Subject: One robotic desk lamp for our lighting study

Hello,

We study how people set the height and brightness of a desk light. For this we need a robotic desk lamp that raises, tilts and dims itself on command, with a force-sensing keypad for the person at the desk. We need one, and no series will follow.

The lamp must travel at least 300 mm in height, within 15 s from end to end, and come down to 420 mm or less above the desk. The middle of the light must fall at least 280 mm beyond the edge of the stand, and the lamp must tilt outward by at least 60 degrees. At its lowest we want 1,000 lux on the desk, adjustable down to dark without flicker or a change of colour.

The lamp logs its height to the nearest millimetre, the light on four sides of the head, the time, temperature and humidity. The keypad has two plain keys and two that measure a press of up to 12 N. It may be 200 x 75 x 45 mm at most.

People sit next to it. It must not press on anyone with more than 60 N, and it must stay where it is when the power is cut. We may not fix it to the desk, and two people carry it between rooms, so 22 kg is the limit. It runs indoors from a 127 V outlet with a NEMA 5-15 socket, at 120 W.

Our own workshop will build it: a small sheet-metal and fitting shop with one fitter. There is no money for moulds or dies. Bought parts, material and outside work should stay near 1,500 US dollars. Wiring and boards should stay within reach, because we will change them during the study.

Regards,
The lighting laboratory

**Design reasoning**

**What the lamp has to withstand**

The head will weigh about 0.4 kg, and everything that rises about 2.6 kg (26 N). Weight is not the hard case. The hard cases are a person or a shelf in the way, a power cut, and a stand that may not be bolted down while its head hangs far to one side.

**Raising a head that must not fall**

| Option | Result |
|---|---|
| Jointed arm with servos | The head alone asks 0.4 x 9.81 x 0.378 = 1.5 N m at the shoulder. A standard-size servo holds 0.64 N m for hours, and the arm drops without power. |
| Belt lift, 20 teeth at 2 mm | The load turns the pulley with 26 N x 6.4 mm = 0.17 N m. Motor detent and drag hold about 0.06 N m, so it needs a brake. |
| Ball screw, 5 mm lead | The load turns it with 26 x 0.005 x 0.9 / 2π = 0.019 N m. That is below the estimated 0.06 N m, so it should stay without a brake. |

The screw wins. A stock 500 mm screw in its end blocks leaves 354.5 mm between rubber buffers. A 400 mm one would leave 254.5 mm, which is too little.

The motor is a NEMA 23 closed-loop stepper with driver and encoder built in. At 50 mm/s it turns at 600 rev/min. Its 0.6 N m would push 680 N, so the driver's torque limit has to hold it back. Each N m gives 1,130 N, and drag takes about 68 N:

- Up, 0.12 N m: 136 - 68 - 26 = 42 N on an obstacle. At 0.13 N m it would be 53 N, within 2 N of tipping the stand.
- Down, 0.07 N m: 79 - 68 + 26 = 37 N.

**Guiding an arm that hangs to one side**

A profiled rail would be stiffer. The cost aim decides for one 8 mm shaft, 99 mm left of the screw, with two LM8UU bushings 146 mm apart. An obstacle's 42 N at 378 mm gives 16 N m, or 109 N at each bushing. The shaft is slender, so the nut takes part of this moment.

The arm is one flat 4.76 mm steel plate, cut into a bar and a tie. It rises to the tilt axis so that the dome hangs 376 mm above the desk at the bottom of travel. The head's middle lies within 2 mm of the plate's mid-plane, so its weight hardly twists the arm. Just outside the window the arm is 15.2 mm deep: 60 N x 138 mm / 183 mm³ = 45 MPa.

**A stand that is heavy on purpose**

The column is a drive plate, a wall and a base of 4.76 mm steel, tabbed and welded, on two legs with four 78 mm feet. The drive plate has no opening behind the screw that takes a finger. The centre of mass lies about 64 mm left of the screw.

The stand tips most easily at the outermost pod of a head tilted outward, 163 mm beyond the tilt axis. Its own 19.2 kg (188 N) hold it there against:

- a push from below, up to 188 x 169 / 774 = 41 N, where the drive gives 37 N;
- a push from above, up to 188 x 136 / 469 = 55 N, where the drive gives 42 N.

For this the feet are fixed on their studs, so that the stand tips on the pads' edges, and the legs sit at the base's outer edges. On feet that swivel it would tip at 33 N and 36 N, which the drive exceeds. In aluminium the plates would be 6.8 kg lighter and the 41 N would fall to 29 N. Steel of 6.35 mm would add 3.5 kg and pass the 22 kg.

The wall and the drive plate's open face take supply and boards, where the laboratory can reach them.

**Tilting the head**

At 70 degrees the head asks 0.4 x 9.81 x 0.09 x sin 70° = 0.33 N m. A robot servo of 3.2 N m stall torque holds 0.64 N m for hours. Its horn carries one leg of a sheet hanger, and a bronze bush on its rear boss carries the other. A tail on the hanger meets a rubber pad at 20 degrees toward the column, so the head cannot swing into the arm.

**Dimming without flicker**

Pulsing the LEDs flickers, and lowering their current can shift the colour. So the LEDs run at a steady 0.33 A and three painted vanes close below them. The vanes are 20 mm wide at 19 mm pitch and lap by about 1 mm. Open, they stand between the LEDs. A standard servo turns them through a link, a tie bar and three levers.

Three LEDs give 1,200 lm. If 45% leaves the dome, the desk gets about 540 / (π x 0.376²) = 1,200 lux.

**The keypad**

Two 15 N force sensors sit in a printed block, which also sets the height of the key plate and lid. Crowned keys stand on the sensors with 0.5 mm of play under the key plate. The case is 180 x 65 x 35 mm, and 39 mm over its screw heads.

**How one lamp gets made**

For a single lamp without tooling, flat parts are laser cut and most shaped ones are printed.

| Pieces | Material | Process and what it asks |
|---|---|---|
| Base, drive plate, wall, shelf | mild steel S235 | laser; tabs locate them for welding, then powder coat |
| Carriage plate, arm, pads | mild steel S235 | laser; dowel seats and fine holes drilled |
| Bushing blocks | mild steel S235 | sawn, drilled; reamed in one pass after welding, so both bores line up |
| Legs | mild steel S235 | sawn bar, tapped |
| Nut housing | aluminium 6061-T6 | milled |
| Switch posts | aluminium 6063-T6 | sawn tube |
| Cage panels, sensor frame, levers, switch plates | aluminium 5052-H32 | laser |
| Hanger, servo bracket | aluminium 5052-H32 | laser, two bends |
| LED plate | aluminium 6061-T6 | laser, tapped in its edges |
| Tie bar, link | stainless 304 | laser, drilled eyes |
| Pivot bush; link bushes | phosphor bronze; brass C360 | turned |
| Cage floor and top, pods, vanes, holders, sensor block, cord clamp | PA12 | powder printing |
| Force keys | aluminium 6061-T6 | turned |
| Keypad case, board panel | acrylic | laser, tapped |
| Own boards | FR4 | etched, soldered |

Bought, among others: motor, coupling, screw with BK12 and BF12 blocks, shaft, supports, bushings, servos, limit switches, LEDs, dome, controllers, converters, supply, stop button and an outlet box.

**Mains, cables and ends of travel**

Mains enters through a clamp and a two-pole cord switch. That switch hangs at the column and is no emergency stop, so a latching button left of the keypad cuts the 24 V and with it all drives. A tilted head then sinks as in a power cut. The earth wire has its own nut on a bare spot of the base. One 14-core cable runs over the column, down the wall, through a free loop to the carriage and along the arm to a small board at the tip. Keyed plugs lead on from there. The right pod's wires go over the blinds' link, which could catch them if they crossed in front of it. Each limit switch trips 1 mm before the buffers land.

**Building and servicing it**

1. Weld and coat the frame; press in the dowels; fit legs and motor.
2. Hang the pads on their dowels. Build the screw with nut and blocks, lower it into the coupling and screw it on against the dowels, which put it on the motor's axis.
3. Thread the carriage on its shaft, screw it to the nut housing, and tighten the supports with the carriage at each end in turn.
4. Fit supply, switches and panel; then the arm; then the head, built on the bench; then the boards.
5. Close the keypad, set the stop button beside it and lay the cables.

The head comes off with the hanger's four horn screws, the horn's middle screw and the pivot screw with its bush, once its leads are unplugged.

**Check against the brief**

| Target | Verdict |
|---|---|
| Travel 300 mm | met, 354.5 mm between the buffers and 352.5 mm between the switches |
| End to end in 15 s | met, about 12 s with the last 25 mm at each end at 10 mm/s |
| Down to 420 mm | met, 376 mm |
| 280 mm beyond the stand | met, 306 mm from the foot's edge |
| Tilt 60° outward | met, 70° |
| 1,000 lux, down to dark | to be tested; 1,200 lux estimated; flicker and colour to be measured from open to shut vanes |
| Log height to 1 mm | met at the carriage: 1 mm is 72° of the motor |
| Other logging | met: clock, climate sensor, card and four light sensors fitted |
| Keys to 12 N | sensors rated 15 N; signal range to be tested |
| Keypad size | met, 180 x 65 x 39 mm |
| Press at most 60 N | missed at first contact, and within 53 mm of the tilt axis if that servo stalls (3.2 N m / 60 N), and at the blinds' link (up to 70 N at stall); steady lift force 42 N up, 37 N down, to be tested; soft contact edges on head and arm, thick enough for the stopping distance, must stop the lift, and both servos need a current limit, with covers where that still leaves over 60 N |
| Stays without power | height: to be tested, it rests on the 0.06 N m estimate; tilt: missed, a tilted head sinks toward plumb; a friction disc at the pivot must hold more than its 0.33 N m and what the contact edges add, and the servo's current limit must leave enough to lift the head against it |
| Stands unfixed | to be tested: the steady lift force stays below the 41 N and 55 N that tip the stand, but the first contact pushes harder for a moment |
| 22 kg | to be weighed: 20.0 kg estimated with keypad, stop button and outlet box but without cables, which leaves 2.0 kg for these, the screw's cover and the soft edges |
| 127 V, 120 W | met in running: (72 motor + 10 LEDs + 4 servos + 3 logic) / 0.85 = 105 W; both servos stalled would exceed it, so their current limit must keep them to 10 W: (72 + 10 + 10 + 3) / 0.85 = 112 W, to be measured at the plug because the converters' losses come on top |
| One lamp, no tooling | met |
| Wiring and boards within reach | met on the column and the arm; the LED board sits inside the cage and the keypad's boards under its lid, and the limit switches and the head cable's loop will lie behind the screw's cover |
| 1,500 dollars | not costed: bought parts, material and outside work must be priced before ordering; stock screw and shaft, laser-cut plate and printed parts serve it |

Weak spots, and what must change:

- The turning masses add about 30 N on a finger at 10 mm/s, and more at full speed. The gaps at the screw's ends are unguarded and the screw is uncovered. A fixed sheet cover must close off both, with a slot for the arm and its cable through which no finger reaches them.
- The stand has only 4 N in hand against the drive's steady push down, and 13 N against that up. The 68 N of drag is an estimate and the first contact adds to the push, so the torque limits must be set on the finished lamp, and tipping tried with the head tilted outward.
- A jammed vane would probably break before its servo stalls, and a sensor pod's bars bend if the rising lamp catches on it with the full 42 N. The blind servo's current limit must lie below what a vane bears, and the sensor frame's 4 mm bars must become wider.
- The stop button leaves the controllers their 5 V, so the lift and the servos could start by themselves when it is released. The controllers must watch the 12 V rail on the interface board, stop all pulses to the drives when it fails, and send none until someone presses a key.

The model that follows doesn't yet have the soft contact edges, the screw's cover, the friction disc, the wider pod bars, the controllers' watch on the 12 V rail, or the servos' current limits and covers. All of them hold up its release, because people will sit next to it and its head must stay put in a power cut.

design.py (build123d, millimetres) builds the pieces and their assembly, and ends with product, the parts list, where each made piece names the folder of its shop programs. Its other words: bodies: what moves as one, the first standing still; joins: how the copies of a body hold; joints: a tree, each at 0 in the pose drawn; holds_by: the pair that keeps a setting, or hand, or load; stops: copies that meet at the end of a range; loops: pins that close a linkage; couples: gears, screws, belts and cables; cables: drawn only; order: each copy with the way it comes from, and how far; show: about six seconds of the product at work; beside: lies by the product; bends: pressed aside as the other moves; in_place: wound, tied or threaded where it sits; yearly: how many are made in a year; spec: the ratings, loads, sizes and flows of such a product; drives: what moves each axis; tools: tool points with their payload; unit: two parts of one bought reducer or screw. Part 1 of 4:

FILE: design.py
"""Robotic desk lamp: a ball-screw lift, a tilting lamp head with blinds, and a force-sensing keypad."""

from functools import cache
from math import acos, atan2, cos, degrees, hypot, radians, sin

from build123d import *

# x runs right from the screw's axis, y back from the front of the drive plate, z up from the desk.

# ---------------------------------------------------------------- stock
PLATE = 4.76  # 3/16 inch steel and aluminium
ARM_T, CARRIAGE_T = PLATE, 6.35
LEVER_T, FRAME_T, LINK_T, HANGER_T = 3.04, 3.04, 2.28, 1.9
PANEL_T = 1.21
PCB = 1.6
CLEAR = {2: 2.4, 2.5: 2.9, 3: 3.4, 4: 4.5, 5: 5.5, 6: 6.6}  # clearance hole for each screw size
PILOT = {2.2: 1.7, 2.9: 2.3}  # pilot hole for each tapping screw
INSERT_HOLE, INSERT_L, INSERT_DEPTH = 4, 6, 7.5
WASHER_T = 0.8
PLUG_GRIP = 0.04  # by which plugs, tabs and leads are wider than what they are pushed into
DOWEL, DOWEL_L, DOWEL_SEAT, DOWEL_SLIP = 3, 12, 2.97, 3.1  # ISO 2338, pressed into one piece and free in the other

# ---------------------------------------------------------------- frame
LEFT_X, RIGHT_X = -203, 42
MIDDLE_X = (LEFT_X + RIGHT_X) / 2
BASE_Z, TOP_Z = 39, 725
FRONT_Y, REAR_Y = -123, 10
CORNER_R = 6
TAB, TAB_PLAY = 30, 0.2  # tabs locate the plates for welding
BASE_TABS_X = (MIDDLE_X - 70, MIDDLE_X + 70)
WALL_TABS_Z = (110, 380, 650)
BASE_HOLE = 7
BASE_COLUMNS_X, BASE_ROWS_Y = (-106, -64, -22), (-100, -45, -18)
BASE_CORNER_HOLES = ((32, -113), (-116, -113))
EARTH_AT, EARTH_LAND, EARTH_LAND_DEPTH = (-160, -16), 11.113, 0.2  # the earth stud stands in a spot face of bare steel
EARTH_LUG_T, TOOTHED_WASHER_T, EARTH_NUT_H = 0.8, 0.5, 3.2
CORD_CLAMP_AT, CORD_CLAMP, CORD_CLAMP_SCREWS = (-156, -109), (8, 26, 4), 18
CORE_D, CORE_SQUEEZED = 2.4, 1.8  # a mains wire, free and under the clamp's ribs
BASE_WINDOW = (-155, -62, 32, 66)  # centre and size
EDGE_HOLE, EDGE_X, EDGE_Z0, EDGE_PITCH, EDGE_COUNT = 7, 33, 126, 72, 9
ROPE_HOLE, ROPE_INSET, ROPE_Z, WIRE_HOLE_Z, TIE_HOLE_X = 11, 10.5, 714.5, 60, 17
SMALL_R = 4
WING_WINDOW = (-141, 640, 10, 36)  # cable way beside the wall: centre and size
WALL_X = -126  # the face toward the screw
WALL_OUT_X = WALL_X - PLATE
SLOT_Z0, SLOT_PITCH, SLOT_COUNT, SLOT_Y, SLOT_L = 699, 34, 20, -80, 68
SLOT_W = CLEAR[4]
WALL_EYE = (-112, 715)
SHELF_Z, SHELF_W, SHELF_D, SHELF_R = 161, 78, 64, 12
PAD_W, PAD_H, PAD_R = 80, 50, 5
LEG, LEG_L, LEG_Y = 17.462, 254, -65
LEG_X = (MIDDLE_X - 113.5, MIDDLE_X + 113.5)  # as far out as the base allows
LEG_Z = BASE_Z - PLATE - LEG / 2
LEG_BOLTS_Y = (-98, -15)
FOOT_SPAN, FOOT_D = 234, 78

# ---------------------------------------------------------------- lift
BLOCK_W, BLOCK_H, BLOCK_AXIS, BLOCK_EAR, BLOCK_BOSS, BLOCK_BOLTS = 60, 43, 25, 32.5, 34, 46  # BK12 and BF12
BLOCK_SPOT, BLOCK_PINS = 1.5, 14
SCREW_Y = -PLATE - BLOCK_AXIS
SCREW_Z0, SCREW_L, SCREW_D, LEAD = 181, 500, 16, 5  # SFU1605
STUB_D, STUB_L, JOURNAL_D, JOURNAL_L, TAIL_L = 10, 15, 12, 39, 11
SHOULDER_Z = SCREW_Z0 + STUB_L + JOURNAL_L
TAIL_Z = SCREW_Z0 + SCREW_L - TAIL_L
COLLAR_L, BEARING_W, LOCKNUT_L, CIRCLIP_GROOVE = 7, 8, 8, 9.6
PAIR_Z = SHOULDER_Z - COLLAR_L - 2 * BEARING_W
BK_Z, BK_L, BK_BOLT, BK_COVER_T, BK_COVER_SCREWS = 205.5, 25, 6, 4, 26
BF_Z, BF_L = 662, 20
BLOCK_BOLTS_Z = (BK_Z + BK_BOLT, BF_Z + BF_L / 2)
PADS_Z = (205, BF_Z + BF_L / 2)
MOTOR_Z = SHELF_Z - PLATE
MOTOR_W, MOTOR_L, MOTOR_PILOT, MOTOR_HOLES, MOTOR_SHAFT, MOTOR_SHAFT_L, MOTOR_FLAT = 57, 90, 38.1, 47.14, 8, 20.6, 3.5  # NEMA 23
MOTOR_FLANGE, MOTOR_HOLE = 5, 5.2
DRIVER_Y, DRIVER_W, DRIVER_H = -55, 52, 57  # the driver's box on the motor
DRIVER_PLUGS = ((-5, -48), (6, -71))  # signal and supply, from the motor's face
PLUG_WAYS, PLUG_PITCH, PLUG_W, PLUG_SEAT = (8, 5), 3.5, 10, 8
COUPLING_Z, COUPLING_D, COUPLING_L, HUB_L, SET_SCREW_Z = 166, 25, 30, 10.5, 5
ROD_X, ROD_D, ROD_Z0, ROD_L = -99, 8, 134, 600
ROD_PAD, ROD_PAD_PINS = (46, 24, 9.53), 12
SK_AXIS, SK_FOOT, SK_HOLES, SK_CLAMP = 20, 6, 32, 28  # SK8
ROD_Y = -ROD_PAD[2] - SK_AXIS
SUPPORTS_Z = (156, 716)
LIFT = (-186.5, 168)  # what the 500 mm screw leaves between its buffers
BUFFER_D, BUFFER_H, BUFFER_STEM, BUFFER_STEM_L = 8, 8, 5.5, 6
LOWER_BUFFERS = ((-21.5, 3), (21.5, 3))  # under the nut's housing; the upper two sit in the flange's spare holes

# ---------------------------------------------------------------- carriage and arm
NUT_Z, NUT_D, NUT_L, NUT_FLANGE, NUT_FLANGE_T, NUT_FLATS, NUT_PCD = 476, 28, 50, 48, 10, 40, 38  # the flange's underside
NUT_BOLTS = [(NUT_PCD / 2 * cos(radians(a)), NUT_PCD / 2 * sin(radians(a))) for a in (45, 135, 225, 315)]
HOUSING_W, HOUSING_D, HOUSING_H, HOUSING_BEVEL, HOUSING_BORE = 52, 40, 51, 6, 28.1
HOUSING_SCREWS = [(x, z) for x in (-20, 20) for z in (431, 465)]
HOUSING_TAPS = {5: (13, 16), 4: (11.5, 14)}  # depth of thread and of drill
HOUSING_RELIEF = (7, 2)
CARRIAGE_Y = SCREW_Y - HOUSING_D / 2  # its rear face
CARRIAGE_Z, CARRIAGE_R, CARRIAGE_FOOT, CARRIAGE_TOP = 441, 12, 352, 530
CARRIAGE = ((-107.5, CARRIAGE_FOOT), (-87, CARRIAGE_FOOT), (27.5, 420), (27.5, 473), (9, 473), (-87, CARRIAGE_TOP), (-107.5, CARRIAGE_TOP))
CARRIAGE_SPARE_HOLES = ((-58.5, 471), (-57, 455.5))
SINK_M4 = 9
BUSHING_D, BUSHING_L, BUSHING_SPAN = 15, 24, 146  # LM8UU
BUSHING_GROOVES, BUSHING_GROOVE_D, BUSHING_GROOVE_W = 16.4, 14.3, 1.1
BUSHINGS_Z = (CARRIAGE_Z - BUSHING_SPAN / 2, CARRIAGE_Z + BUSHING_SPAN / 2)
BUSHING_SEAT, EDGE_BREAK = BUSHING_D + 0.03, 0.5
BUSHING_BLOCK, BUSHING_PINS, BUSHING_PIN_DEPTH = (22.225, 31.75, 15), 10, 4  # sawn from 7/8 x 1 1/4 inch bar
BUSHING_BLOCK_Y = CARRIAGE_Y - ROD_Y + BUSHING_BLOCK[1] / 2  # its middle, from the rod's axis
ARM_Y = CARRIAGE_Y - CARRIAGE_T  # its rear face
ARM_SCREWS = ((0, 470), (-42, 458.5), (-41, 424.6))  # the last goes through the slot
ARM_HOLE, HEAVY_WASHER_T = 7, 3
ARM_HOLES = ((-99.5, 445), (-57, 455.5), (-29, 401), (13.5, 411.5))
ARM_TRIANGLE = ((-31, 451), (-7, 457), (-1.5, 432.5))
ARM_SLOT = ((-72, 440.5), (-58.5, 444), (-14.5, 416), (-27, 412))
# Corners of the arm, each with its radius: the lower edge outward, the upper edge back, and the window between bar and tie.
ARM_LOWER = ((-124, 448.5, 9), (-32, 390, 10), (20, 402, 10), (227, 604, 50), (240.5, 644.5, 3))
ARM_UPPER = ((341, 726.5, 3), (231, 656.5, 50), (44, 524, 5), (21, 485, 3))
ARM_WINDOW = ((36, 458, 4), (27.5, 471, 4), (50.5, 523.5, 60), (228, 650, 1), (221, 611.5, 30))

# ---------------------------------------------------------------- limit switches
POST, POST_WALL, POST_GAP, POST_Y = 19.05, 1.5, 5, -75.5
POST_X, POST_SLEEVE_L = WALL_X + POST_GAP + POST / 2, 16
UPPER_POST, LOWER_POST = (650, 748), (45, 180)
UPPER_POST_SCREWS_Z = (SLOT_Z0, SLOT_Z0 - SLOT_PITCH)
LOWER_POST_SCREWS_Z = (SLOT_Z0 - 18 * SLOT_PITCH, SLOT_Z0 - 19 * SLOT_PITCH)
SWITCH = (10.3, 27.8, 15.9)  # V-size microswitch with the stock roller lever
SWITCH_HOLES, SWITCH_TABS_Z = ((-11.1, 5.15), (11.1, -5.15)), (5, 12)
ROLLER_D, ROLLER_Y, ROLLER_FREE, ROLLER_TRIP = 4.8, 22.9, 10.6, 7.6  # how far the roller stands off the case at rest, and when the switch trips
TRIP_EARLY = 1  # the carriage runs head-on into each roller, and trips it this far before its buffers land
UPPER_SWITCH_Z = CARRIAGE_TOP + LIFT[1] - TRIP_EARLY + ROLLER_TRIP + SWITCH[2] / 2
LOWER_SWITCH_Z = CARRIAGE_FOOT + LIFT[0] + TRIP_EARLY - ROLLER_TRIP - SWITCH[2] / 2
SWITCH_PLATE_T, SWITCH_PLATE_W, SWITCH_PLATE_Z, SWITCH_PLATE_NECK = 3.04, 30, (-9, 34), 12  # from the switch's middle
SWITCH_SLOTS_Z, SWITCH_SLOT_L, TIE_WINDOW = (15, 26.5), 7.4, (21.5, 3.5)  # the slots set the trip point 2 either way
SWITCH_PLATE_X = POST_X + POST / 2
SWITCH_X = SWITCH_PLATE_X + SWITCH_PLATE_T + SWITCH[0] / 2
POST_TIES_Z = (UPPER_SWITCH_Z, 163)

# ---------------------------------------------------------------- tilt joint; u runs across the servo, v along it, and z from its middle toward the front
HEAD_X, HEAD_Y, PIVOT_Z = 378.5, -57, 719
TILT = (-70, 20)
HOLDER_LEAN = 15
ROBOT_SERVO = dict(width=20, near=10, far=30, below=20, top=20, boss=13, boss_top=21.5, spline=6, tip=25, seams=(-9, 8))  # standard size, with a rear shaft
SERVO_SCREWS, SERVO_TAP, SERVO_PLAY = [(u, v) for u in (-7.5, 7.5) for v in (12, 27)], 5, 0.25
BRACKET_U, BRACKET_V, BRACKET_T, BRACKET_R = (-17, 14), (9, 30), 1.9, 2
BRACKET_SCREWS = [(18.5, z) for z in (-9.5, 9.5)]  # (v, z) in its web
HOLDER_U, HOLDER_V, HOLDER_Z, HOLDER_FLANGE = (-32, BRACKET_U[0]), (8, 28.5), (-31.5, 14), 7
HOLDER_ARM_Z = HEAD_Y - (ARM_Y - ARM_T)
HOLDER_SCREWS = ((-28, 12), (-28, 21))
ARM_END = BRACKET_U[0] - HOLDER_FLANGE - SERVO_PLAY
ARM_TAB = ((ARM_END, 6.5), (ARM_END, 25), (HOLDER_U[0], 25))  # the arm's tip
HANGER_W, HANGER_GAP, HANGER_DROP, HANGER_R, HANGER_EYE, HANGER_FOOT_SCREWS = 22, 54, 31, 2.5, 6.3, 24
STOP_PAD_T, STOP_TAIL_L = 3, 23  # a tail on the hanger's rear leg lands on a pad under the holder
STOP_TAIL_W, STOP_TAIL_ANGLE = 2 * (HOLDER_V[0] - STOP_PAD_T), 180 + HOLDER_LEAN + TILT[1]
HORN_D, HORN_T, HORN_HOLES, HORN_WEB = 21, 3, 15, 1.2
HORN_FACE = HANGER_GAP / 2
PIVOT_BOSS_D, PIVOT_BOSS_Z, PIVOT_TAP = 10, 0.6 - HANGER_GAP / 2, 7.5
PIVOT_BUSH = dict(bore=3.2, sleeve=6, length=3.1, flange=9, flange_t=1)
BUSH_LEAD = 0.15

# ---------------------------------------------------------------- head; heights from the underside of the cage
CAGE, CAGE_H = 63, 101
CAGE_Z = PIVOT_Z - HANGER_DROP - CAGE_H
INSIDE = CAGE - 2 * PANEL_T
LATTICE_ROWS, LATTICE_H, LATTICE_W, LATTICE_PITCH = (77.8, 90.2), 8.4, 15, 19
TALL_WINDOWS, MULLION, TALL_W = (36, 67), 4, 24.5
SIDE_SLOTS, SIDE_SLOT_W, SIDE_SLOT_PITCH = (40, 67), 10, 13.5
FLOOR_T, APERTURE, TOP_T, TOP_SKIN, TOP_RIM = 6.4, 48, 8, 3, 9.3
FLOOR_SCREW_Z, TOP_SCREW_Z, BAR_Z = FLOOR_T / 2, CAGE_H - TOP_T / 2, 70.3
FLOOR_SCREWS_X, SIDE_SCREWS_Y, TOP_SCREWS, FRAME_SCREWS = 53, 34, 38, 45
TOP_VENT, TOP_VENT_X, TOP_SPINE = (10, 40), 14, 9
CLIP_X, CLIP_T = 25, 1.5
FRONT_SPARE_HOLES, LEAD_POST_AT = ((-24.5, 32), (-17, 25)), (26, -26)
DOME_R, DOME_DROP, DOME_WALL, DOME_RIM, DOME_RIM_T = 27, 24.5, 1, 57, 1
LED_PLATE_Z, LED_PLATE_D, LED_WIRE_HOLE = 33, 58, (14, -21, 7)
LED_SCREW_Z = LED_PLATE_Z + PLATE / 2
STAR_D, STAR_PCD, STAR_HOLES, STAR_ANGLES = 20, 26, 17, (0, 120, 240)  # each LED shines between two open vanes
STAR_SCREWS = [(STAR_PCD / 2 * cos(radians(a)) + s * STAR_HOLES / 2 * sin(radians(a)), STAR_PCD / 2 * sin(radians(a)) - s * STAR_HOLES / 2 * cos(radians(a))) for a in STAR_ANGLES for s in (-1, 1)]
HEAT_SINK, HEAT_SINK_Y = (50, 35, 25), 10.5
LED_BOARD, LED_BOARD_Z, LED_BOARD_POST = (28, 50), 64, 40
LED_BOARD_HOLES = ((-9.5, BAR_Z - LED_BOARD_Z), (9.5, BAR_Z - LED_BOARD_Z))
LED_BOARD_Y = INSIDE / 2 - LED_BOARD_POST
POD, POD_WALL, POD_BEVEL, POD_RADIUS, POD_Z = (18, 28, 20), 1.6, 1.5, 74.5, -7.5
POD_EARS, POD_EAR_D, POD_EAR_H, POD_EYE = 34.4, 6, 7.5, (3, 4)
FORK_BAR = 4
SENSOR, SENSOR_Z, SENSOR_HOLES, SENSOR_HEADER_X = (14, 18.5), 12.4, ((-3.5, -6), (-3.5, 6)), 4.5
HEADER = (2.5, 12.7)
PLUG_Z, PLUG_H = 22, 14
QUARTERS = (0, 90, 180, 270)

# ---------------------------------------------------------------- blinds
VANES_X, VANE_Z = (-19, 0, 19), 17
VANE_W, VANE_L, VANE_T, VANE_SHAFT, VANE_FLAT, VANE_COLLAR, VANE_PLAY = 20, 52, 1.2, 4, 1.3, 6, 0.5  # shut, each laps the next by 1
LEVER_L, LEVER_TAIL, LEVER_W, LEVER_ANGLE, VANE_TURN = 12, 8, 7, 60, 85  # the link meets the levers at 41 degrees or more
LEVER_Y = -CAGE / 2 - VANE_PLAY - LEVER_T  # its front face
LINK_BUSH = dict(bore=2.1, sleeve=3.2, length=2.7, flange=5, flange_t=1.3)  # the flange keeps the screw's tip inside the tie bar
LINK_EYE, LINK_EYE_D, LINK_W, TIE_BAR_W = 3.3, 6.6, 2.5, 6.6
LINK_PLAY = (LINK_BUSH["length"] - LINK_T) / 2
TIE_BAR_Y = LEVER_Y - LINK_PLAY - LINK_T  # its front face, and that of the horn
TIE_BAR_TAIL = (6, -9)
STANDARD_SERVO = dict(width=20, near=10, far=30.5, tab=6.75, tab_t=2.5, hole=3.4, holes=((-5, -13.75), (5, -13.75), (-5, 34.25), (5, 34.25)), below=27, top=8, boss=13, boss_top=9.5, spline=6, tip=13.5, seams=(-20, -4))
BLIND_HORN_L, BLIND_HORN_ANGLE, BLIND_HORN_FACE = 20, -28, 15.5
BLIND_HORN_EDGE = ((0.9, 5.9), (BLIND_HORN_L + 0.4, 2.9))
HORN_STOP_W, HORN_STOP_L = 4, 6  # the horn rests against this wall with the vanes open
MOUNT_T, MOUNT_POST, MOUNT_L, SINK_M2_5 = 2, 10, 44, 5.6
BLIND_X, BLIND_Z = CAGE / 2 + MOUNT_T + SERVO_PLAY + STANDARD_SERVO["width"] / 2, 38
BLIND_SEAT_Y = TIE_BAR_Y + BLIND_HORN_FACE


def polar(centre, length, angle):
    return centre[0] + length * cos(radians(angle)), centre[1] + length * sin(radians(angle))


LEVER_PINS = [polar((x, VANE_Z), LEVER_L, LEVER_ANGLE) for x in VANES_X]
TAIL_CENTRE = (VANES_X[-1] + TIE_BAR_TAIL[0], VANE_Z + TIE_BAR_TAIL[1])
TAIL_PIN = polar(TAIL_CENTRE, LEVER_L, LEVER_ANGLE)
HORN_PIN = polar((BLIND_X, BLIND_Z), BLIND_HORN_L, BLIND_HORN_ANGLE)
LINK_L = hypot(HORN_PIN[0] - TAIL_PIN[0], HORN_PIN[1] - TAIL_PIN[1])
LINK_ANGLE = degrees(atan2(HORN_PIN[1] - TAIL_PIN[1], HORN_PIN[0] - TAIL_PIN[0]))


def horn_turn():
    """How far the horn turns, clockwise from the front, to shut the vanes."""
    x, z = polar(TAIL_CENTRE, LEVER_L, LEVER_ANGLE + VANE_TURN)
    reach = hypot(x - BLIND_X, z - BLIND_Z)
    opening = degrees(acos((BLIND_HORN_L**2 + reach**2 - LINK_L**2) / (2 * BLIND_HORN_L * reach)))
    return round(BLIND_HORN_ANGLE - degrees(atan2(z - BLIND_Z, x - BLIND_X)) - opening)


def corners(width, height):
    return [(x * width / 2, y * height / 2) for x in (-1, 1) for y in (-1, 1)]


# ---------------------------------------------------------------- electrics on the column
SUPPLY, SUPPLY_Y, SUPPLY_Z = (50, 115, 215), -63.5, 97
SUPPLY_SCREWS = [(SUPPLY_Y + y, SUPPLY_Z + SUPPLY[2] / 2 + z) for y, z in corners(50, 150)]
BOARD_PANEL_T, BOARD_PANEL_Y, BOARD_PANEL_Z = 6.35, (FRONT_Y, -6), (415, 728)
BOARD_PANEL_X = WALL_OUT_X - BOARD_PANEL_T
BOARD_PANEL_SCREWS = [(y, SLOT_Z0 - k * SLOT_PITCH) for y, k in ((-105, 0), (-55, 0), (-105, 6), (-68, 6))]  # placed so that a driver passes the post and the carriage
NUT_WINDOW = 14  # the upper post's nuts lie in these, and leave it 3 to be set either way
WALL_POST, WING_POST, STUD_L, STANDOFF_TAP = 6, 14, 6, 4.5
WALL_BOARD_X = BOARD_PANEL_X - WALL_POST
# Boards on the panel: size, holes in their own directions (x toward the front), and places (y, z).
MEGA, MEGA_HOLES, MEGAS = (101.6, 53.3), ((36.8, 24.1), (35.5, -24.1), (-45.7, 24.1), (-39.4, -24.1)), ((-62, 621), (-70, 452))
CARD_MODULE, CARD_HOLES, CARD_AT = (42, 30), ((17.5, 11.5), (-17.5, -11.5)), (-101, 701)
CONVERTER, CONVERTER_HOLES, CONVERTERS = (43, 21), ((15, 7.5), (-15, -7.5)), ((-101, 669), (-98, 510), (-40, 510))
INTERFACE, INTERFACE_HOLES, INTERFACE_AT = (100, 58), corners(92, 50), (-68, 556)
NANO, NANOS = (43.2, 18), ((-12, 10.5), (-12, -10.5))
POWER_BOARD, POWER_HOLES, POWER_AT = (55, 147), [(x, y) for x in (-22.5, 13) for y in (-68.5, 0, 68.5)], (-175.5, 396.5)
BREADBOARD, BREADBOARD_AT = (55, 165, 9), (-174.5, 609.5)
CAPACITORS = ((-22.5, 68), (-14, 67), (-22.5, 59.5), (-14, 58.5))
CLOCK_AT, CLIMATE_AT, RAIL_FUSE_AT = (-20, -66), (10, 20), (-8, 76)
TIP_BOARD, TIP_HOLES, TIP_AT, TIP_LEAN, TIP_POST = (40, 20), ((16, 5.5), (16, -5.5)), (335, 698.5), -25, 55
TIP_POSTS = [polar(polar(TIP_AT, -x, TIP_LEAN), y, TIP_LEAN + 90) for x, y in TIP_HOLES]
TIP_BOARD_Y = ARM_Y - ARM_T - TIP_POST
BOARD_HOLE, BOARD_R = 3.2, 1
# Shrouded, keyed JST sockets: pitch, rows, length beyond the end pins, width, offset from the pins, height, and height with the plug in.
JST = {"PH": (2, 1, 1.95, 4.5, -0.55, 6, 8), "XH": (2.5, 1, 2.45, 5.75, -0.5, 7, 9.8), "PHD": (2, 2, 1.95, 5, 0, 6.5, 9)}
SOCKET_WALL, SOCKET_FLOOR, SOCKET_KEY = 0.6, 1.5, 2.4
# Series, pins in a row, and places (x, y, turn) on the board. No plug on the tip board fits a socket with other pins.
HEAD_SOCKET = ("PHD", 7, ((9.1, 0, 90),))
SERVO_SOCKET = ("XH", 3, ((0.5, 5.6, 0), (0.5, -5.6, 180)))
LED_SOCKET = ("PH", 5, ((-8.4, 0, 90),))
SENSOR_SOCKET = ("XH", 5, ((-15.5, 0, 90),))
BRIDGE_SOCKET = ("PH", 4, ((30.8, 8, 90), (30.8, -8, 90)))
OUTLET_BOX, OUTLET_AT = (100, 70, 113), (-251, 154)
STOP_BOX, STOP_BUTTON, STOP_AT = (68, 68, 53), (40, 24), (-200, -300)  # left of the keypad, away from the head
PLUG_FACE, BLADE_SPAN = 9, 12.7  # NEMA 5-15

# ---------------------------------------------------------------- keypad; places from its centre
KEYPAD, KEYPAD_AT, KEYPAD_R = (180, 65, 35), (135.5, -301.5), 2
KEYPAD_BASE_T, KEYPAD_LID_T, KEY_PLATE_T = 8, 4, 3
KEYPAD_LID_Z = KEYPAD[2] - KEYPAD_LID_T
KEY_PLATE_Z = KEYPAD_LID_Z - KEY_PLATE_T
KEYPAD_SCREWS = corners(168, 53)
KEYPAD_SCREW_L = 32  # the tips stay inside the base, clear of the desk
KEY_WINDOW, KEY_CENTRE_X = (53, 47, 14), 55.5
KEY_PLATE_SCREWS = ((27.5, -26.5), (27.5, 26.5))
SWITCH_KEYS, FORCE_KEYS, KEY_HOLE = ((42, -12.5), (42, 12.5)), ((70.5, -12.5), (70.5, 12.5)), 8.5
ADC, ADC_X, ADC_HOLES, ADC_POST = (32, 42), -70.5, ((11.5, -16.5), (-11.5, 16.5)), 6
AMPLIFIER, AMPLIFIER_X, AMPLIFIER_HOLES, AMPLIFIER_POST = (70, 50), -7.5, corners(62, 42), 6
KEY_BOARD, KEY_BOARD_X, KEY_BOARD_HOLES, KEY_BOARD_POST = (21, 58), 45, corners(13, 50), 12
SENSOR_BLOCK, SENSOR_BLOCK_SCREWS = (20, 42, KEY_PLATE_Z - KEYPAD_BASE_T), ((-5, 0), (5, 0))  # the key plate lies on it
FORCE_SENSOR = (12.7, 8, 8, 5, 1.3)  # body and plunger
FORCE_KEY = dict(flange=10, flange_t=1.5, stem=7.9, height=5.6, crown=2)  # of its crown, less than the plunger's width stands above the plate
CROWN_R = (FORCE_KEY["stem"] ** 2 / 4 + FORCE_KEY["crown"] ** 2) / (2 * FORCE_KEY["crown"])
KEY_PLAY = 0.5  # between a force key's flange and the key plate
FORCE_KEY_Z = KEY_PLATE_Z - KEY_PLAY - FORCE_KEY["flange_t"]
FORCE_SENSOR_Z = FORCE_KEY_Z - FORCE_SENSOR[2] - FORCE_SENSOR[4]

# ---------------------------------------------------------------- ways to stand a piece: its own z points ...
FRONT = Plane.XZ.location
BACK = Location(Plane(origin=(0, 0, 0), x_dir=(-1, 0, 0), z_dir=(0, 1, 0)))
RIGHT = Plane.YZ.location
LEFT = Location(Plane(origin=(0, 0, 0), x_dir=(0, -1, 0), z_dir=(-1, 0, 0)))
DOWN = Rot(180, 0, 0)
ON_FLOOR = (Align.CENTER, Align.CENTER, Align.MIN)
CUT = Mode.SUBTRACT


# ================================================================ features
def block(x, y, z, mode=Mode.ADD):
    """A box between two values on each axis."""
    with Locations((sum(x) / 2, sum(y) / 2, sum(z) / 2)):
        Box(abs(x[1] - x[0]), abs(y[1] - y[0]), abs(z[1] - z[0]), mode=mode)


def both(width, centre=0):
    return centre - width / 2, centre + width / 2


def rounds(d, z, places=((0, 0),), mode=Mode.ADD, frame=Location()):
    """Cylinders between two heights along the frame's z."""
    with Locations(*[frame * Pos(x, y, min(z)) for x, y in places]):
        Cylinder(d / 2, abs(z[1] - z[0]), align=ON_FLOOR, mode=mode)


def bores(d, z, places=((0, 0),), frame=Location()):
    rounds(d, z, places, CUT, frame)


def blind_holes(d, depth, places, frame):
    """Drilled into the frame's plane from its +z side, with the drill's point."""
    bores(d, (-depth, 0), places, frame)
    with Locations(*[frame * Pos(x, y, -depth) * DOWN for x, y in places]):
        Cone(d / 2, 0, 0.3 * d, align=ON_FLOOR, mode=CUT)


def circles(d, places):
    """Holes in a sketch."""
    with Locations(*places):
        Circle(d / 2, mode=CUT)


def windows(width, height, places, radius=0):
    """Rectangular openings in a sketch."""
    with Locations(*places):
        RectangleRounded(width, height, radius, mode=CUT) if radius else Rectangle(width, height, mode=CUT)


def outline(points):
    """A face through corners (x, y, radius)."""
    with BuildSketch() as face:
        Polygon(*[p[:2] for p in points], align=None)
        for x, y, radius in points:
            if radius:
                fillet(face.vertices().sort_by_distance((x, y, 0))[0], radius)
    made = face.sketch.face()
    return made if made.normal_at().Z > 0 else -made


def prism(sides, across, z, mode=Mode.ADD):
    """A regular prism on the z axis, by its size across flats."""
    with BuildSketch(Plane.XY.offset(z[0])) as section:
        RegularPolygon(across / 2, sides, major_radius=False)
    extrude(section.sketch, z[1] - z[0], mode=mode)


def turned(points, mode=Mode.ADD):
    """A profile (radius, z) turned about the z axis."""
    with BuildSketch(Plane.XZ) as profile:
        Polygon(*points, align=None)
    revolve(profile.sketch, Axis.Z, mode=mode)


def seam(face, z, frame=Location()):
    """The joint between two shells of a case, as a fine groove round their outline."""
    inner = face.outer_wire().offset_2d(-0.3, kind=Kind.INTERSECTION)
    outer = face.outer_wire().offset_2d(1, kind=Kind.INTERSECTION)
    add(frame * Pos(0, 0, z) * Solid.extrude(Face(outer, [inner]), (0, 0, 0.4)), mode=CUT)


def screw_heads(d, z, places, frame=Location()):
    """Cross-recessed heads of a bought unit's own screws."""
    rounds(d, z, places, frame=frame)
    with Locations(*[frame * Pos(x, y, z[1]) for x, y in places]):
        Box(0.6 * d, 0.15 * d, 0.3 * d, mode=CUT)
        Box(0.15 * d, 0.6 * d, 0.3 * d, mode=CUT)


def rounded(width, length, radius, y=0):
    """A rectangular face with round corners, about a point on the y axis."""
    return outline([(x * width / 2, y + k * length / 2, radius) for x, k in ((-1, -1), (1, -1), (1, 1), (-1, 1))])


def in_holder(u, v):
    """A place on the tilt servo's holder, as (x, z) on the arm."""
    return polar(polar((HEAD_X, PIVOT_Z), u, HOLDER_LEAN), v, HOLDER_LEAN + 90)


def mirrored(x):
    return 2 * MIDDLE_X - x


def on_panel(at, holes):
    """A wall board's holes as (y, z)."""
    return [(at[0] - x, at[1] + y) for x, y in holes]


BLOCK_HOLES = [(x, z) for z in BLOCK_BOLTS_Z for x in both(BLOCK_BOLTS)]
SUPPORT_HOLES = [(x, z) for z in SUPPORTS_Z for x in both(SK_HOLES, ROD_X)]
# Each pad hangs on two dowels until its screws are in. Those of the bearing blocks' pads stand proud, as the shoulder that puts the block on the motor's axis.
SHOULDER_PINS = [(-(BLOCK_W + DOWEL) / 2, z) for middle in (BK_Z + BK_L / 2, BF_Z + BF_L / 2) for z in both(BLOCK_PINS, middle)]
PAD_PINS = SHOULDER_PINS + [(x, z) for z in SUPPORTS_Z for x in both(ROD_PAD_PINS, ROD_X)]
CARRIAGE_PINS = [(x, z) for z in BUSHINGS_Z for x in both(BUSHING_PINS, ROD_X)]
CORD_CLAMP_TAPS = [(CORD_CLAMP_AT[0], y) for y in both(CORD_CLAMP_SCREWS, CORD_CLAMP_AT[1])]
WING_TAPS = [(POWER_AT[0] + x, POWER_AT[1] + z) for x, z in POWER_HOLES]
WALL_POSTS = [*(p for at in MEGAS for p in on_panel(at, MEGA_HOLES)), *on_panel(CARD_AT, CARD_HOLES), *(p for at in CONVERTERS for p in on_panel(at, CONVERTER_HOLES)), *on_panel(INTERFACE_AT, INTERFACE_HOLES)]
ADC_POSTS = [(ADC_X + x, y) for x, y in ADC_HOLES]
AMPLIFIER_POSTS = [(AMPLIFIER_X + x, y) for x, y in AMPLIFIER_HOLES]
KEY_BOARD_POSTS = [(KEY_BOARD_X + x, y) for x, y in KEY_BOARD_HOLES]
BLOCK_SCREWS = [(FORCE_KEYS[0][0] + x, y) for x, y in SENSOR_BLOCK_SCREWS]
KEYPAD_TAPS = ADC_POSTS + AMPLIFIER_POSTS + KEY_BOARD_POSTS + BLOCK_SCREWS
LEG_FEET = both(FOOT_SPAN)
LEG_TAPS = [y - LEG_Y for y in LEG_BOLTS_Y]


# ================================================================ frame
def make_base_plate():
    with BuildPart() as part:
        with BuildSketch():
            with Locations((MIDDLE_X, (FRONT_Y + REAR_Y) / 2)):
                RectangleRounded(RIGHT_X - LEFT_X, REAR_Y - FRONT_Y, CORNER_R)
            circles(BASE_HOLE, [(x, y) for x in BASE_COLUMNS_X for y in BASE_ROWS_Y] + [(LEG_X[1], BASE_ROWS_Y[1])])
            circles(BASE_HOLE + 1, BASE_CORNER_HOLES)
            circles(CLEAR[6], [(x, y) for x in LEG_X for y in LEG_BOLTS_Y])
            circles(4, [EARTH_AT])
            circles(3, CORD_CLAMP_TAPS)
            windows(*BASE_WINDOW[2:], [BASE_WINDOW[:2]], CORNER_R)
            windows(TAB + TAB_PLAY, PLATE + TAB_PLAY, [(x, PLATE / 2) for x in BASE_TABS_X])
        extrude(amount=PLATE)
        bores(EARTH_LAND, (PLATE - EARTH_LAND_DEPTH, PLATE), [EARTH_AT])
    return part.part


def make_drive_plate():
    """Lies with the product's x and z as its x and y."""
    with BuildPart() as part:
        with BuildSketch():
            add(outline([(LEFT_X, BASE_Z, 0), (RIGHT_X, BASE_Z, 0), (RIGHT_X, TOP_Z, CORNER_R), (LEFT_X, TOP_Z, CORNER_R)]))
            with Locations(*[(x, BASE_Z) for x in BASE_TABS_X]):
                Rectangle(TAB, 2 * PLATE)
            edge = [(EDGE_X, EDGE_Z0 + k * EDGE_PITCH) for k in range(EDGE_COUNT) if k != 1]
            edge[-1] = (EDGE_X, edge[-1][1] - 1.5)  # keeps a web under the rope hole
            edge.append((TIE_HOLE_X, ROPE_Z + 2))
            circles(EDGE_HOLE, edge + [(mirrored(x), z) for x, z in edge])
            rope_x = RIGHT_X - ROPE_INSET
            circles(ROPE_HOLE, [(rope_x, ROPE_Z), (mirrored(rope_x), ROPE_Z), (rope_x, WIRE_HOLE_Z)])
            windows(*WING_WINDOW[2:], [WING_WINDOW[:2]], SMALL_R)
            windows(PLATE + TAB_PLAY, TAB + TAB_PLAY, [(WALL_X - PLATE / 2, z) for z in WALL_TABS_Z])
            windows(TAB + TAB_PLAY, PLATE + TAB_PLAY, [(0, SHELF_Z - PLATE / 2)])
            circles(6, BLOCK_HOLES)
            circles(5, SUPPORT_HOLES)
            circles(DOWEL_SEAT, PAD_PINS)
            circles(3, WING_TAPS)
        extrude(amount=PLATE)
    return part.part


def make_wall():
    """Lies with the product's y and z as its x and y."""
    with BuildPart() as part:
        with BuildSketch():
            add(outline([(FRONT_Y, BASE_Z, 0), (0, BASE_Z, 0), (0, TOP_Z, 0), (FRONT_Y, TOP_Z, CORNER_R)]))
            with Locations(*[(0, z) for z in WALL_TABS_Z]):
                Rectangle(2 * PLATE, TAB)
            with Locations(*[(SLOT_Y, SLOT_Z0 - k * SLOT_PITCH) for k in range(SLOT_COUNT)]):
                SlotOverall(SLOT_L, SLOT_W, mode=CUT)
            circles(ROPE_HOLE - 1, [WALL_EYE])
            circles(CLEAR[4], SUPPLY_SCREWS)
        extrude(amount=PLATE)
    return part.part


def make_motor_shelf():
    """Takes a NEMA 23 face."""
    with BuildPart() as part:
        with BuildSketch():
            left, right = both(SHELF_W)
            add(outline([(left, 0, 0), (left, -SHELF_D, SHELF_R), (right, -SHELF_D, SHELF_R), (right, 0, 0)]))
            Rectangle(TAB, 2 * PLATE)
            circles(MOTOR_PILOT + 0.3, [(0, SCREW_Y)])
            circles(CLEAR[5], [(x, SCREW_Y + y) for x, y in corners(MOTOR_HOLES, MOTOR_HOLES)])
        extrude(amount=PLATE)
    return part.part


def on_pad(places, middle_z):
    """Those of the drive plate's holes that go through the pad at this height, from its middle."""
    return [(x, z - middle_z) for x, z in places if abs(z - middle_z) < PAD_H / 2]


def block_pad(middle_z):
    with BuildPart() as part:
        with BuildSketch():
            RectangleRounded(PAD_W, PAD_H, PAD_R)
            circles(CLEAR[6], on_pad(BLOCK_HOLES, middle_z))
            circles(DOWEL_SLIP, on_pad(SHOULDER_PINS, middle_z))
        extrude(amount=PLATE)
    return part.part


def make_lower_pad():
    return block_pad(PADS_Z[0])


def make_upper_pad():
    return block_pad(PADS_Z[1])


def make_rod_pad():
    with BuildPart() as part:
        with BuildSketch():
            RectangleRounded(*ROD_PAD[:2], SMALL_R)
            circles(CLEAR[5], [(x, 0) for x in both(SK_HOLES)])
            circles(DOWEL_SLIP, [(x, 0) for x in both(ROD_PAD_PINS)])
        extrude(amount=ROD_PAD[2])
    return part.part


def make_leg():
    with BuildPart() as part:
        Box(LEG, LEG_L, LEG)
        bores(8, both(LEG), [(0, y) for y in LEG_FEET])
        bores(6, both(LEG), [(0, y) for y in LEG_TAPS])
    return part.part


def make_foot_pad():
    rim, crown, socket = 5, 9, 10
    with BuildPart() as part:
        turned([(0, 0), (FOOT_D / 2, 0), (FOOT_D / 2, rim), (socket - 2, crown), (socket / 2, crown), (socket / 2, rim - 1), (0, rim - 1)])
        fillet(part.edges().filter_by(GeomType.CIRCLE).group_by(SortBy.RADIUS)[-1].sort_by(Axis.Z)[-1], 3)
    return part.part


def make_foot_stud():
    with BuildPart() as part:
        rounds(10, (4, 9))
        prism(6, 12, (9, 13))
        rounds(8, (13, 44))
        chamfer(part.edges().sort_by(Axis.Z)[-1], 0.8)
    return part.part


# ================================================================ lift drive
def make_motor():
    """NEMA 23 closed-loop stepper; the origin is the middle of its face."""
    notch, notch_bevel, stack = 11, 6.2, 52  # the bevel in each corner's notch keeps a nut from turning
    holes = corners(MOTOR_HOLES, MOTOR_HOLES)
    with BuildPart() as part:
        with BuildSketch():
            RectangleRounded(MOTOR_W, MOTOR_W, 4)
        extrude(amount=-MOTOR_L)
        for z in (-10, -stack, -stack - 18):  # end bells and encoder cap
            seam(rounded(MOTOR_W, MOTOR_W, 4), z)
        with BuildSketch(Plane.XY.offset(-MOTOR_FLANGE)) as notches:
            with Locations(*corners(MOTOR_W, MOTOR_W)):
                Rectangle(2 * notch, 2 * notch)
            chamfer(notches.vertices(), notch_bevel)
        extrude(amount=-stack, mode=CUT)
        with BuildSketch(Plane.XZ.offset(MOTOR_W / 2)):
            with Locations((0, DRIVER_H / 2 - MOTOR_L)):
                RectangleRounded(DRIVER_W, DRIVER_H, 9)
        extrude(amount=-DRIVER_Y - MOTOR_W / 2)
        fillet(part.faces().sort_by(Axis.Y)[0].edges(), 4)
        seam(rounded(DRIVER_W, DRIVER_H, 9, DRIVER_H / 2 - MOTOR_L), -DRIVER_Y - 10, FRONT)  # the box's lid
        block((-20, 17), (DRIVER_Y, DRIVER_Y + 4), (-84, -42), CUT)
        for (x, z), ways in zip(DRIVER_PLUGS, PLUG_WAYS):
            block(both(ways * PLUG_PITCH, x), (DRIVER_Y, DRIVER_Y + PLUG_SEAT), both(PLUG_W, z), CUT)
        rounds(3, (-DRIVER_Y - 4, -DRIVER_Y - 1), [(13, -47), (13, -52)], frame=FRONT)  # alarm and power lamps
        rounds(MOTOR_PILOT, (0, 1.6))
        bores(MOTOR_HOLE, (-MOTOR_FLANGE, 0), holes)
        bores(36.6, (-stack - 0.5, -9.5))
        bores(MOTOR_SHAFT + 0.1, (-stack - 18, 2))
        bores(12, (-stack - 18, -stack - 11.5))  # room for the encoder's magnet
    return part.part


def make_motor_rotor():
    with BuildPart() as part:
        rounds(MOTOR_SHAFT, (-64, MOTOR_SHAFT_L))
        chamfer(part.edges().sort_by(Axis.Z)[-1], EDGE_BREAK)
        rounds(36, (-52.3, -9.7))
        rounds(10, (-68, -64))  # encoder magnet
        block(both(MOTOR_SHAFT), (-MOTOR_SHAFT, -MOTOR_FLAT), (5, MOTOR_SHAFT_L), CUT)
    return part.part


def terminal_plug(ways):
    height = 15
    places = [(k - (ways - 1) / 2) * PLUG_PITCH for k in range(ways)]
    with BuildPart() as part:
        Box(ways * PLUG_PITCH + PLUG_GRIP, PLUG_W + PLUG_GRIP, height, align=ON_FLOOR)
        bores(2.4, (height - 5, height), [(x, -2) for x in places])
        bores(1.4, (height - 2, height), [(x, 2.5) for x in places])
    return part.part


def make_signal_plug():
    return terminal_plug(PLUG_WAYS[0])


def make_supply_plug():
    return terminal_plug(PLUG_WAYS[1])


def make_buzzer():
    with BuildPart() as part:
        rounds(12, (0, 9.5))
        fillet(part.edges().sort_by(Axis.Z)[-1], 0.6)
        bores(2, (8, 9.5))
    return part.part


def jaws(centres, z, inner):
    """Sectors of 45 degrees round the coupling's axis."""
    with BuildSketch(Plane.XY.offset(z[0])) as sectors:
        for a in centres:
            Polygon((0, 0), polar((0, 0), COUPLING_D, a - 22.5), polar((0, 0), COUPLING_D, a + 22.5), align=None)
        Circle(COUPLING_D / 2, mode=Mode.INTERSECT)
        Circle(inner / 2, mode=CUT)
    extrude(sectors.sketch, z[1] - z[0])


def coupling_hub(bore):
    with BuildPart() as part:
        rounds(COUPLING_D, (0, HUB_L))
        chamfer(part.edges().sort_by(Axis.Z)[0], EDGE_BREAK)
        jaws((45, 225), (HUB_L, COUPLING_L - HUB_L - 0.5), 14)
        bores(bore, (0, HUB_L))
        bores(4, (0, COUPLING_D), [(0, SET_SCREW_Z)], FRONT)
        with Locations(Rot(0, 0, -45) * Pos(COUPLING_D / 2, 0, 0)):  # the mouth of its slit
            Box(3, 0.8, HUB_L - 1, align=ON_FLOOR, mode=CUT)
    return part.part


def make_motor_hub():
    return coupling_hub(MOTOR_SHAFT)


def make_screw_hub():
    return coupling_hub(STUB_D)


def make_spider():
    height = COUPLING_L - 2 * HUB_L
    with BuildPart() as part:
        rounds(13.8, (0, height))
        jaws(QUARTERS, (0, height), 13)
        bores(STUB_D + 0.6, (0, height))
    return part.part


def make_ball_screw():
    """SFU1605 with BK12 and BF12 ends; the origin is its lower end."""
    depths = (1.4, 1.25, 0.8, 0.15, 0, 0, 0, 0, 0, 0.15, 0.8, 1.25)  # of the ball track, round a cross-section
    start, tail = STUB_L + JOURNAL_L, SCREW_L - TAIL_L
    half_turns = round(2 * (tail - start) / LEAD) - 1
    end, groove = start + half_turns * LEAD / 2, tail + BEARING_W
    section = Face(Wire([Edge.make_spline([Vector(*polar((0, 0), SCREW_D / 2 - depth, 30 * k)) for k, depth in enumerate(depths)], periodic=True)]))
    flank = max(Solid.extrude_linear_with_rotation(section, (0, 0, 0), (0, 0, LEAD / 2), 180).faces(), key=lambda face: face.bounding_box().size.Z)
    along = [Pos(0, 0, start + k * LEAD / 2) * Rot(0, 0, 180 * k) for k in range(half_turns + 1)]
    with BuildPart() as lower:
        turned([(0, 0), (STUB_D / 2 - 0.5, 0), (STUB_D / 2, 0.5), (STUB_D / 2, STUB_L), (JOURNAL_D / 2, STUB_L), (JOURNAL_D / 2, start), (0, start)])
        block(both(STUB_D), (-STUB_D, 0.5 - STUB_D / 2), (0, STUB_L - 1), CUT)
    with BuildPart() as upper:
        turned([(0, end), (6.3, end), (6.3, tail), (5, tail), (5, groove), (CIRCLIP_GROOVE / 2, groove), (CIRCLIP_GROOVE / 2, groove + 1.15), (5, groove + 1.15), (5, SCREW_L - 0.5), (4.5, SCREW_L), (0, SCREW_L)])
    *below, lower_root = lower.faces().sort_by(Axis.Z)
    upper_root, *above = upper.faces().sort_by(Axis.Z)
    shoulders = [Face(at * section.outer_wire(), [root.outer_wire()]) for at, root in ((along[0], lower_root), (along[-1], upper_root))]
    return Solid(Shell([*below, *shoulders, *(at * flank for at in along[:-1]), *above])).fix()


def make_ball_nut():
    """The origin is on the flange's underside."""
    with BuildPart() as part:
        with BuildSketch():
            Circle(NUT_FLANGE / 2)
            Rectangle(NUT_FLANGE, NUT_FLATS, mode=Mode.INTERSECT)
            circles(CLEAR[5], NUT_BOLTS + [(x, 0) for x in both(NUT_PCD)])
        extrude(amount=NUT_FLANGE_T)
        rounds(NUT_D, (NUT_FLANGE_T - NUT_L, 0))
        chamfer(part.edges().sort_by(Axis.Z)[0], 1)
        bores(SCREW_D + 0.2, (NUT_FLANGE_T - NUT_L, NUT_FLANGE_T))
        bores(22, (NUT_FLANGE_T - 0.5, NUT_FLANGE_T))  # the wiper lies just under the face
        grease = Rot(0, 0, 22.5) * RIGHT  # the grease port, with its plug
        bores(5, (NUT_FLANGE / 2 - 1, NUT_FLANGE / 2), [(0, NUT_FLANGE_T / 2)], grease)
    return part.part


def bearing_block(length, bolt_rows):
    """The body that BK12 and BF12 share; the screw runs along z and the foot lies toward +y."""
    ear_y = BLOCK_AXIS - BLOCK_EAR
    block(both(BLOCK_W), (ear_y, BLOCK_AXIS), (0, length))
    block(both(BLOCK_BOSS), (BLOCK_AXIS - BLOCK_H, BLOCK_AXIS), (0, length))
    bolts = [(x, z) for x in both(BLOCK_BOLTS) for z in bolt_rows]
    bores(CLEAR[6], (-BLOCK_AXIS, -ear_y), bolts, FRONT)
    bores(10.8, (-ear_y - BLOCK_SPOT, -ear_y), bolts, FRONT)


def make_fixed_block():
    with BuildPart() as part:
        bearing_block(BK_L, (BK_BOLT, BK_L - BK_BOLT))
        bores(28, (PAIR_Z - BK_Z, BK_L))
        bores(22, (0, BK_L))
        bores(3, (BK_L - 9, BK_L), corners(BK_COVER_SCREWS, BK_COVER_SCREWS))
    return part.part

def make_block_cover():
    with BuildPart() as part:
        Box(BLOCK_BOSS, BLOCK_BOSS, BK_COVER_T, align=ON_FLOOR)
        rounds(27.9, (PAIR_Z + 2 * BEARING_W - BK_Z - BK_L, 0))
        bores(22, (-BK_COVER_T, BK_COVER_T))
        bores(CLEAR[3], (0, BK_COVER_T), corners(BK_COVER_SCREWS, BK_COVER_SCREWS))
        bores(6, (1, BK_COVER_T), corners(BK_COVER_SCREWS, BK_COVER_SCREWS))
    return part.part


def make_floating_block():
    with BuildPart() as part:
        bearing_block(BF_L, (BF_L / 2,))
        bores(26, (0, BF_L))  # the bearing is free to slide, so the screw's length strains nothing
    return part.part


def ring(bore, outside, width):
    with BuildPart() as part:
        rounds(outside, (0, width))
        bores(bore, (0, width))
    return part.part


def make_collar():
    return ring(JOURNAL_D, 17, COLLAR_L)


def make_thrust_inner_ring():
    return ring(JOURNAL_D, 17.1, BEARING_W)


def make_thrust_outer_ring():
    return ring(17.5, 28, BEARING_W)


def make_tail_inner_ring():
    return ring(9.99, 15.1, BEARING_W)


def make_tail_outer_ring():
    return ring(15.5, 26, BEARING_W)


def make_locknut():
    with BuildPart() as part:
        Box(19, 19, LOCKNUT_L, align=ON_FLOOR)
        chamfer(part.edges().filter_by(Axis.Z), 2)
        bores(JOURNAL_D, (0, LOCKNUT_L))
    return part.part


def circlip(groove, outside, thick):
    """DIN 471, with its gap toward +x."""
    with BuildPart() as part:
        rounds(outside, (0, thick))
        bores(groove, (0, thick))
        block((0, outside), both(2), (0, thick), CUT)
    return part.part


def make_circlip():
    return circlip(CIRCLIP_GROOVE, 13, 1.1)


def make_bushing_circlip():
    return circlip(BUSHING_GROOVE_D, 18.7, BUSHING_GROOVE_W)


def make_buffer():
    with BuildPart() as part:
        rounds(BUFFER_D, (0, BUFFER_H))
        fillet(part.edges().sort_by(Axis.Z)[-1], 1.5)
        rounds(BUFFER_STEM + 0.3, (-BUFFER_STEM_L, 0))
        chamfer(part.edges().sort_by(Axis.Z)[0], EDGE_BREAK)
    return part.part


def make_guide_rod():
    with BuildPart() as part:
        rounds(ROD_D, (0, ROD_L))
        chamfer(part.edges().filter_by(GeomType.CIRCLE), EDGE_BREAK)
    return part.part


def make_rod_support():
    """SK8; the rod runs along z and the foot lies toward +y."""
    width, length, post, height = 42, 14, 18, 32.8
    with BuildPart() as part:
        block(both(width), (SK_AXIS - SK_FOOT, SK_AXIS), both(length))
        block(both(post), (SK_AXIS - height, SK_AXIS), both(length))
        bores(ROD_D, both(length))
        block(both(1.2), (SK_AXIS - height, 0), both(length), CUT)
        bores(CLEAR[5], (-SK_AXIS, 0), [(x, 0) for x in both(SK_HOLES)], FRONT)
        clamp = [(SK_AXIS - SK_CLAMP, 0)]
        bores(4, (-post / 2, 0), clamp, RIGHT)
        bores(CLEAR[4], (0, post / 2), clamp, RIGHT)
        bores(7.4, (post / 2 - 4, post / 2), clamp, RIGHT)
    return part.part


def make_bushing():
    with BuildPart() as part:
        rounds(BUSHING_D, both(BUSHING_L))
        chamfer(part.edges().filter_by(GeomType.CIRCLE), EDGE_BREAK)
        for z in both(BUSHING_GROOVES):
            bores(BUSHING_D, both(BUSHING_GROOVE_W, z))
            rounds(BUSHING_GROOVE_D, both(BUSHING_GROOVE_W, z))
        bores(ROD_D + 0.04, both(BUSHING_L))
    return part.part


# ================================================================ carriage and arm
def make_carriage_plate():
    """Lies with the product's x and z as its x and y."""
    radii = (CARRIAGE_R, CARRIAGE_R, SMALL_R, SMALL_R, SMALL_R, CARRIAGE_R, CARRIAGE_R)
    with BuildPart() as part:
        with BuildSketch():
            add(outline([(*p, r) for p, r in zip(CARRIAGE, radii)]))
            circles(ARM_HOLE, CARRIAGE_SPARE_HOLES)
            circles(6, ARM_SCREWS)
        extrude(amount=CARRIAGE_T)
        with Locations(*[(x, y, CARRIAGE_T) for x, y in HOUSING_SCREWS]):
            CounterSinkHole(CLEAR[4] / 2, SINK_M4 / 2, counter_sink_angle=90)
        blind_holes(DOWEL_SEAT, BUSHING_PIN_DEPTH, [(x, -y) for x, y in CARRIAGE_PINS], DOWN)
    return part.part


BLOCK_PIN_DEPTH = DOWEL_L - BUSHING_PIN_DEPTH + 0.5


def make_bushing_block():
    """Holds an LM8UU between its two circlips; the origin is on the rod's axis, in the middle."""
    with BuildPart() as part:
        with Locations((0, BUSHING_BLOCK_Y)):
            Box(*BUSHING_BLOCK)
        bores(BUSHING_SEAT, both(BUSHING_L))
        chamfer(part.edges().filter_by(GeomType.CIRCLE), EDGE_BREAK)
        blind_holes(DOWEL_SLIP, BLOCK_PIN_DEPTH, [(x, 0) for x in both(BUSHING_PINS)], Pos(0, CARRIAGE_Y - ROD_Y) * FRONT)
    return part.part


def make_nut_housing():
    """The origin is on the screw's axis, in the face that takes the nut's flange."""
    front = HOUSING_D / 2
    with BuildPart() as part:
        with BuildSketch() as section:
            Rectangle(HOUSING_W, HOUSING_D)
            chamfer(section.vertices().group_by(Axis.Y)[-1], HOUSING_BEVEL)
            circles(HOUSING_BORE, [(0, 0)])
        extrude(amount=-HOUSING_H)
        chamfer(part.edges().filter_by(GeomType.CIRCLE), EDGE_BREAK)
        for size, places, frame, face in ((5, NUT_BOLTS, Location(), 0), (4, [(x, z - NUT_Z) for x, z in HOUSING_SCREWS], FRONT, front)):
            thread, drilled = HOUSING_TAPS[size]
            bores(size, (face - thread, face), places, frame)
            bores({5: 4.2, 4: 3.3}[size], (face - drilled, face), places, frame)
        bores(HOUSING_RELIEF[0], (front - HOUSING_RELIEF[1], front), [(ARM_SCREWS[0][0], ARM_SCREWS[0][1] - NUT_Z)], FRONT)  # clears the arm's screw
        bores(BUFFER_STEM, (-HOUSING_H, BUFFER_STEM_L + 1 - HOUSING_H), LOWER_BUFFERS)
    return part.part


def make_arm():
    """Lies with the product's x and z as its x and y."""
    with BuildPart() as part:
        with BuildSketch():
            add(outline([*ARM_LOWER, *((*in_holder(u, v), 1) for u, v in ARM_TAB), *ARM_UPPER]))
            add(outline(ARM_WINDOW), mode=CUT)
            for opening in (ARM_TRIANGLE, ARM_SLOT):
                add(outline([(*p, 0.5) for p in opening]), mode=CUT)
            circles(ARM_HOLE, ARM_HOLES)
            circles(CLEAR[6], ARM_SCREWS[:2])
            circles(CLEAR[3], [in_holder(u, v) for u, v in HOLDER_SCREWS])
            circles(3, TIP_POSTS)
        extrude(amount=ARM_T)
    return part.part


# ================================================================ limit switches
def switch_slots(centre_z, way):
    """Heights of the two screws that hold a switch's plate; way is -1 for the lower switch, which lies the other way up."""
    return [centre_z + way * z for z in SWITCH_SLOTS_Z]


def switch_post(span, wall_screws_z, plate_screws_z):
    with BuildPart() as part:
        with BuildSketch():
            Rectangle(POST, POST)
            Rectangle(POST - 2 * POST_WALL, POST - 2 * POST_WALL, mode=CUT)
        extrude(amount=span[1] - span[0])
        bores(CLEAR[4], both(POST), [(0, z - span[0]) for z in wall_screws_z], RIGHT)
        bores(PILOT[2.9], (0, POST), [(0, z - span[0]) for z in plate_screws_z], RIGHT)
    return part.part


def make_upper_post():
    return switch_post(UPPER_POST, UPPER_POST_SCREWS_Z, switch_slots(UPPER_SWITCH_Z, 1))


def make_lower_post():
    return switch_post(LOWER_POST, LOWER_POST_SCREWS_Z, switch_slots(LOWER_SWITCH_Z, -1))


def make_switch_plate():
    """Lies with the switch's y and z as its x and y."""
    low, high = SWITCH_PLATE_Z
    wide, neck = SWITCH_PLATE_W / 2, SWITCH_PLATE_NECK / 2
    side = [(wide, low, 2), (wide, -low, 2), (neck, -low, 2), (neck, high, 2)]
    with BuildPart() as part:
        with BuildSketch():
            add(outline([*side, *((-x, y, r) for x, y, r in reversed(side))]))
            circles(3, SWITCH_HOLES)
            windows(*TIE_WINDOW, [(0, 0)], 0.6)
            with Locations(*[(0, z) for z in SWITCH_SLOTS_Z]):
                SlotOverall(SWITCH_SLOT_L, CLEAR[3], rotation=90, mode=CUT)
        extrude(amount=SWITCH_PLATE_T)
    return part.part
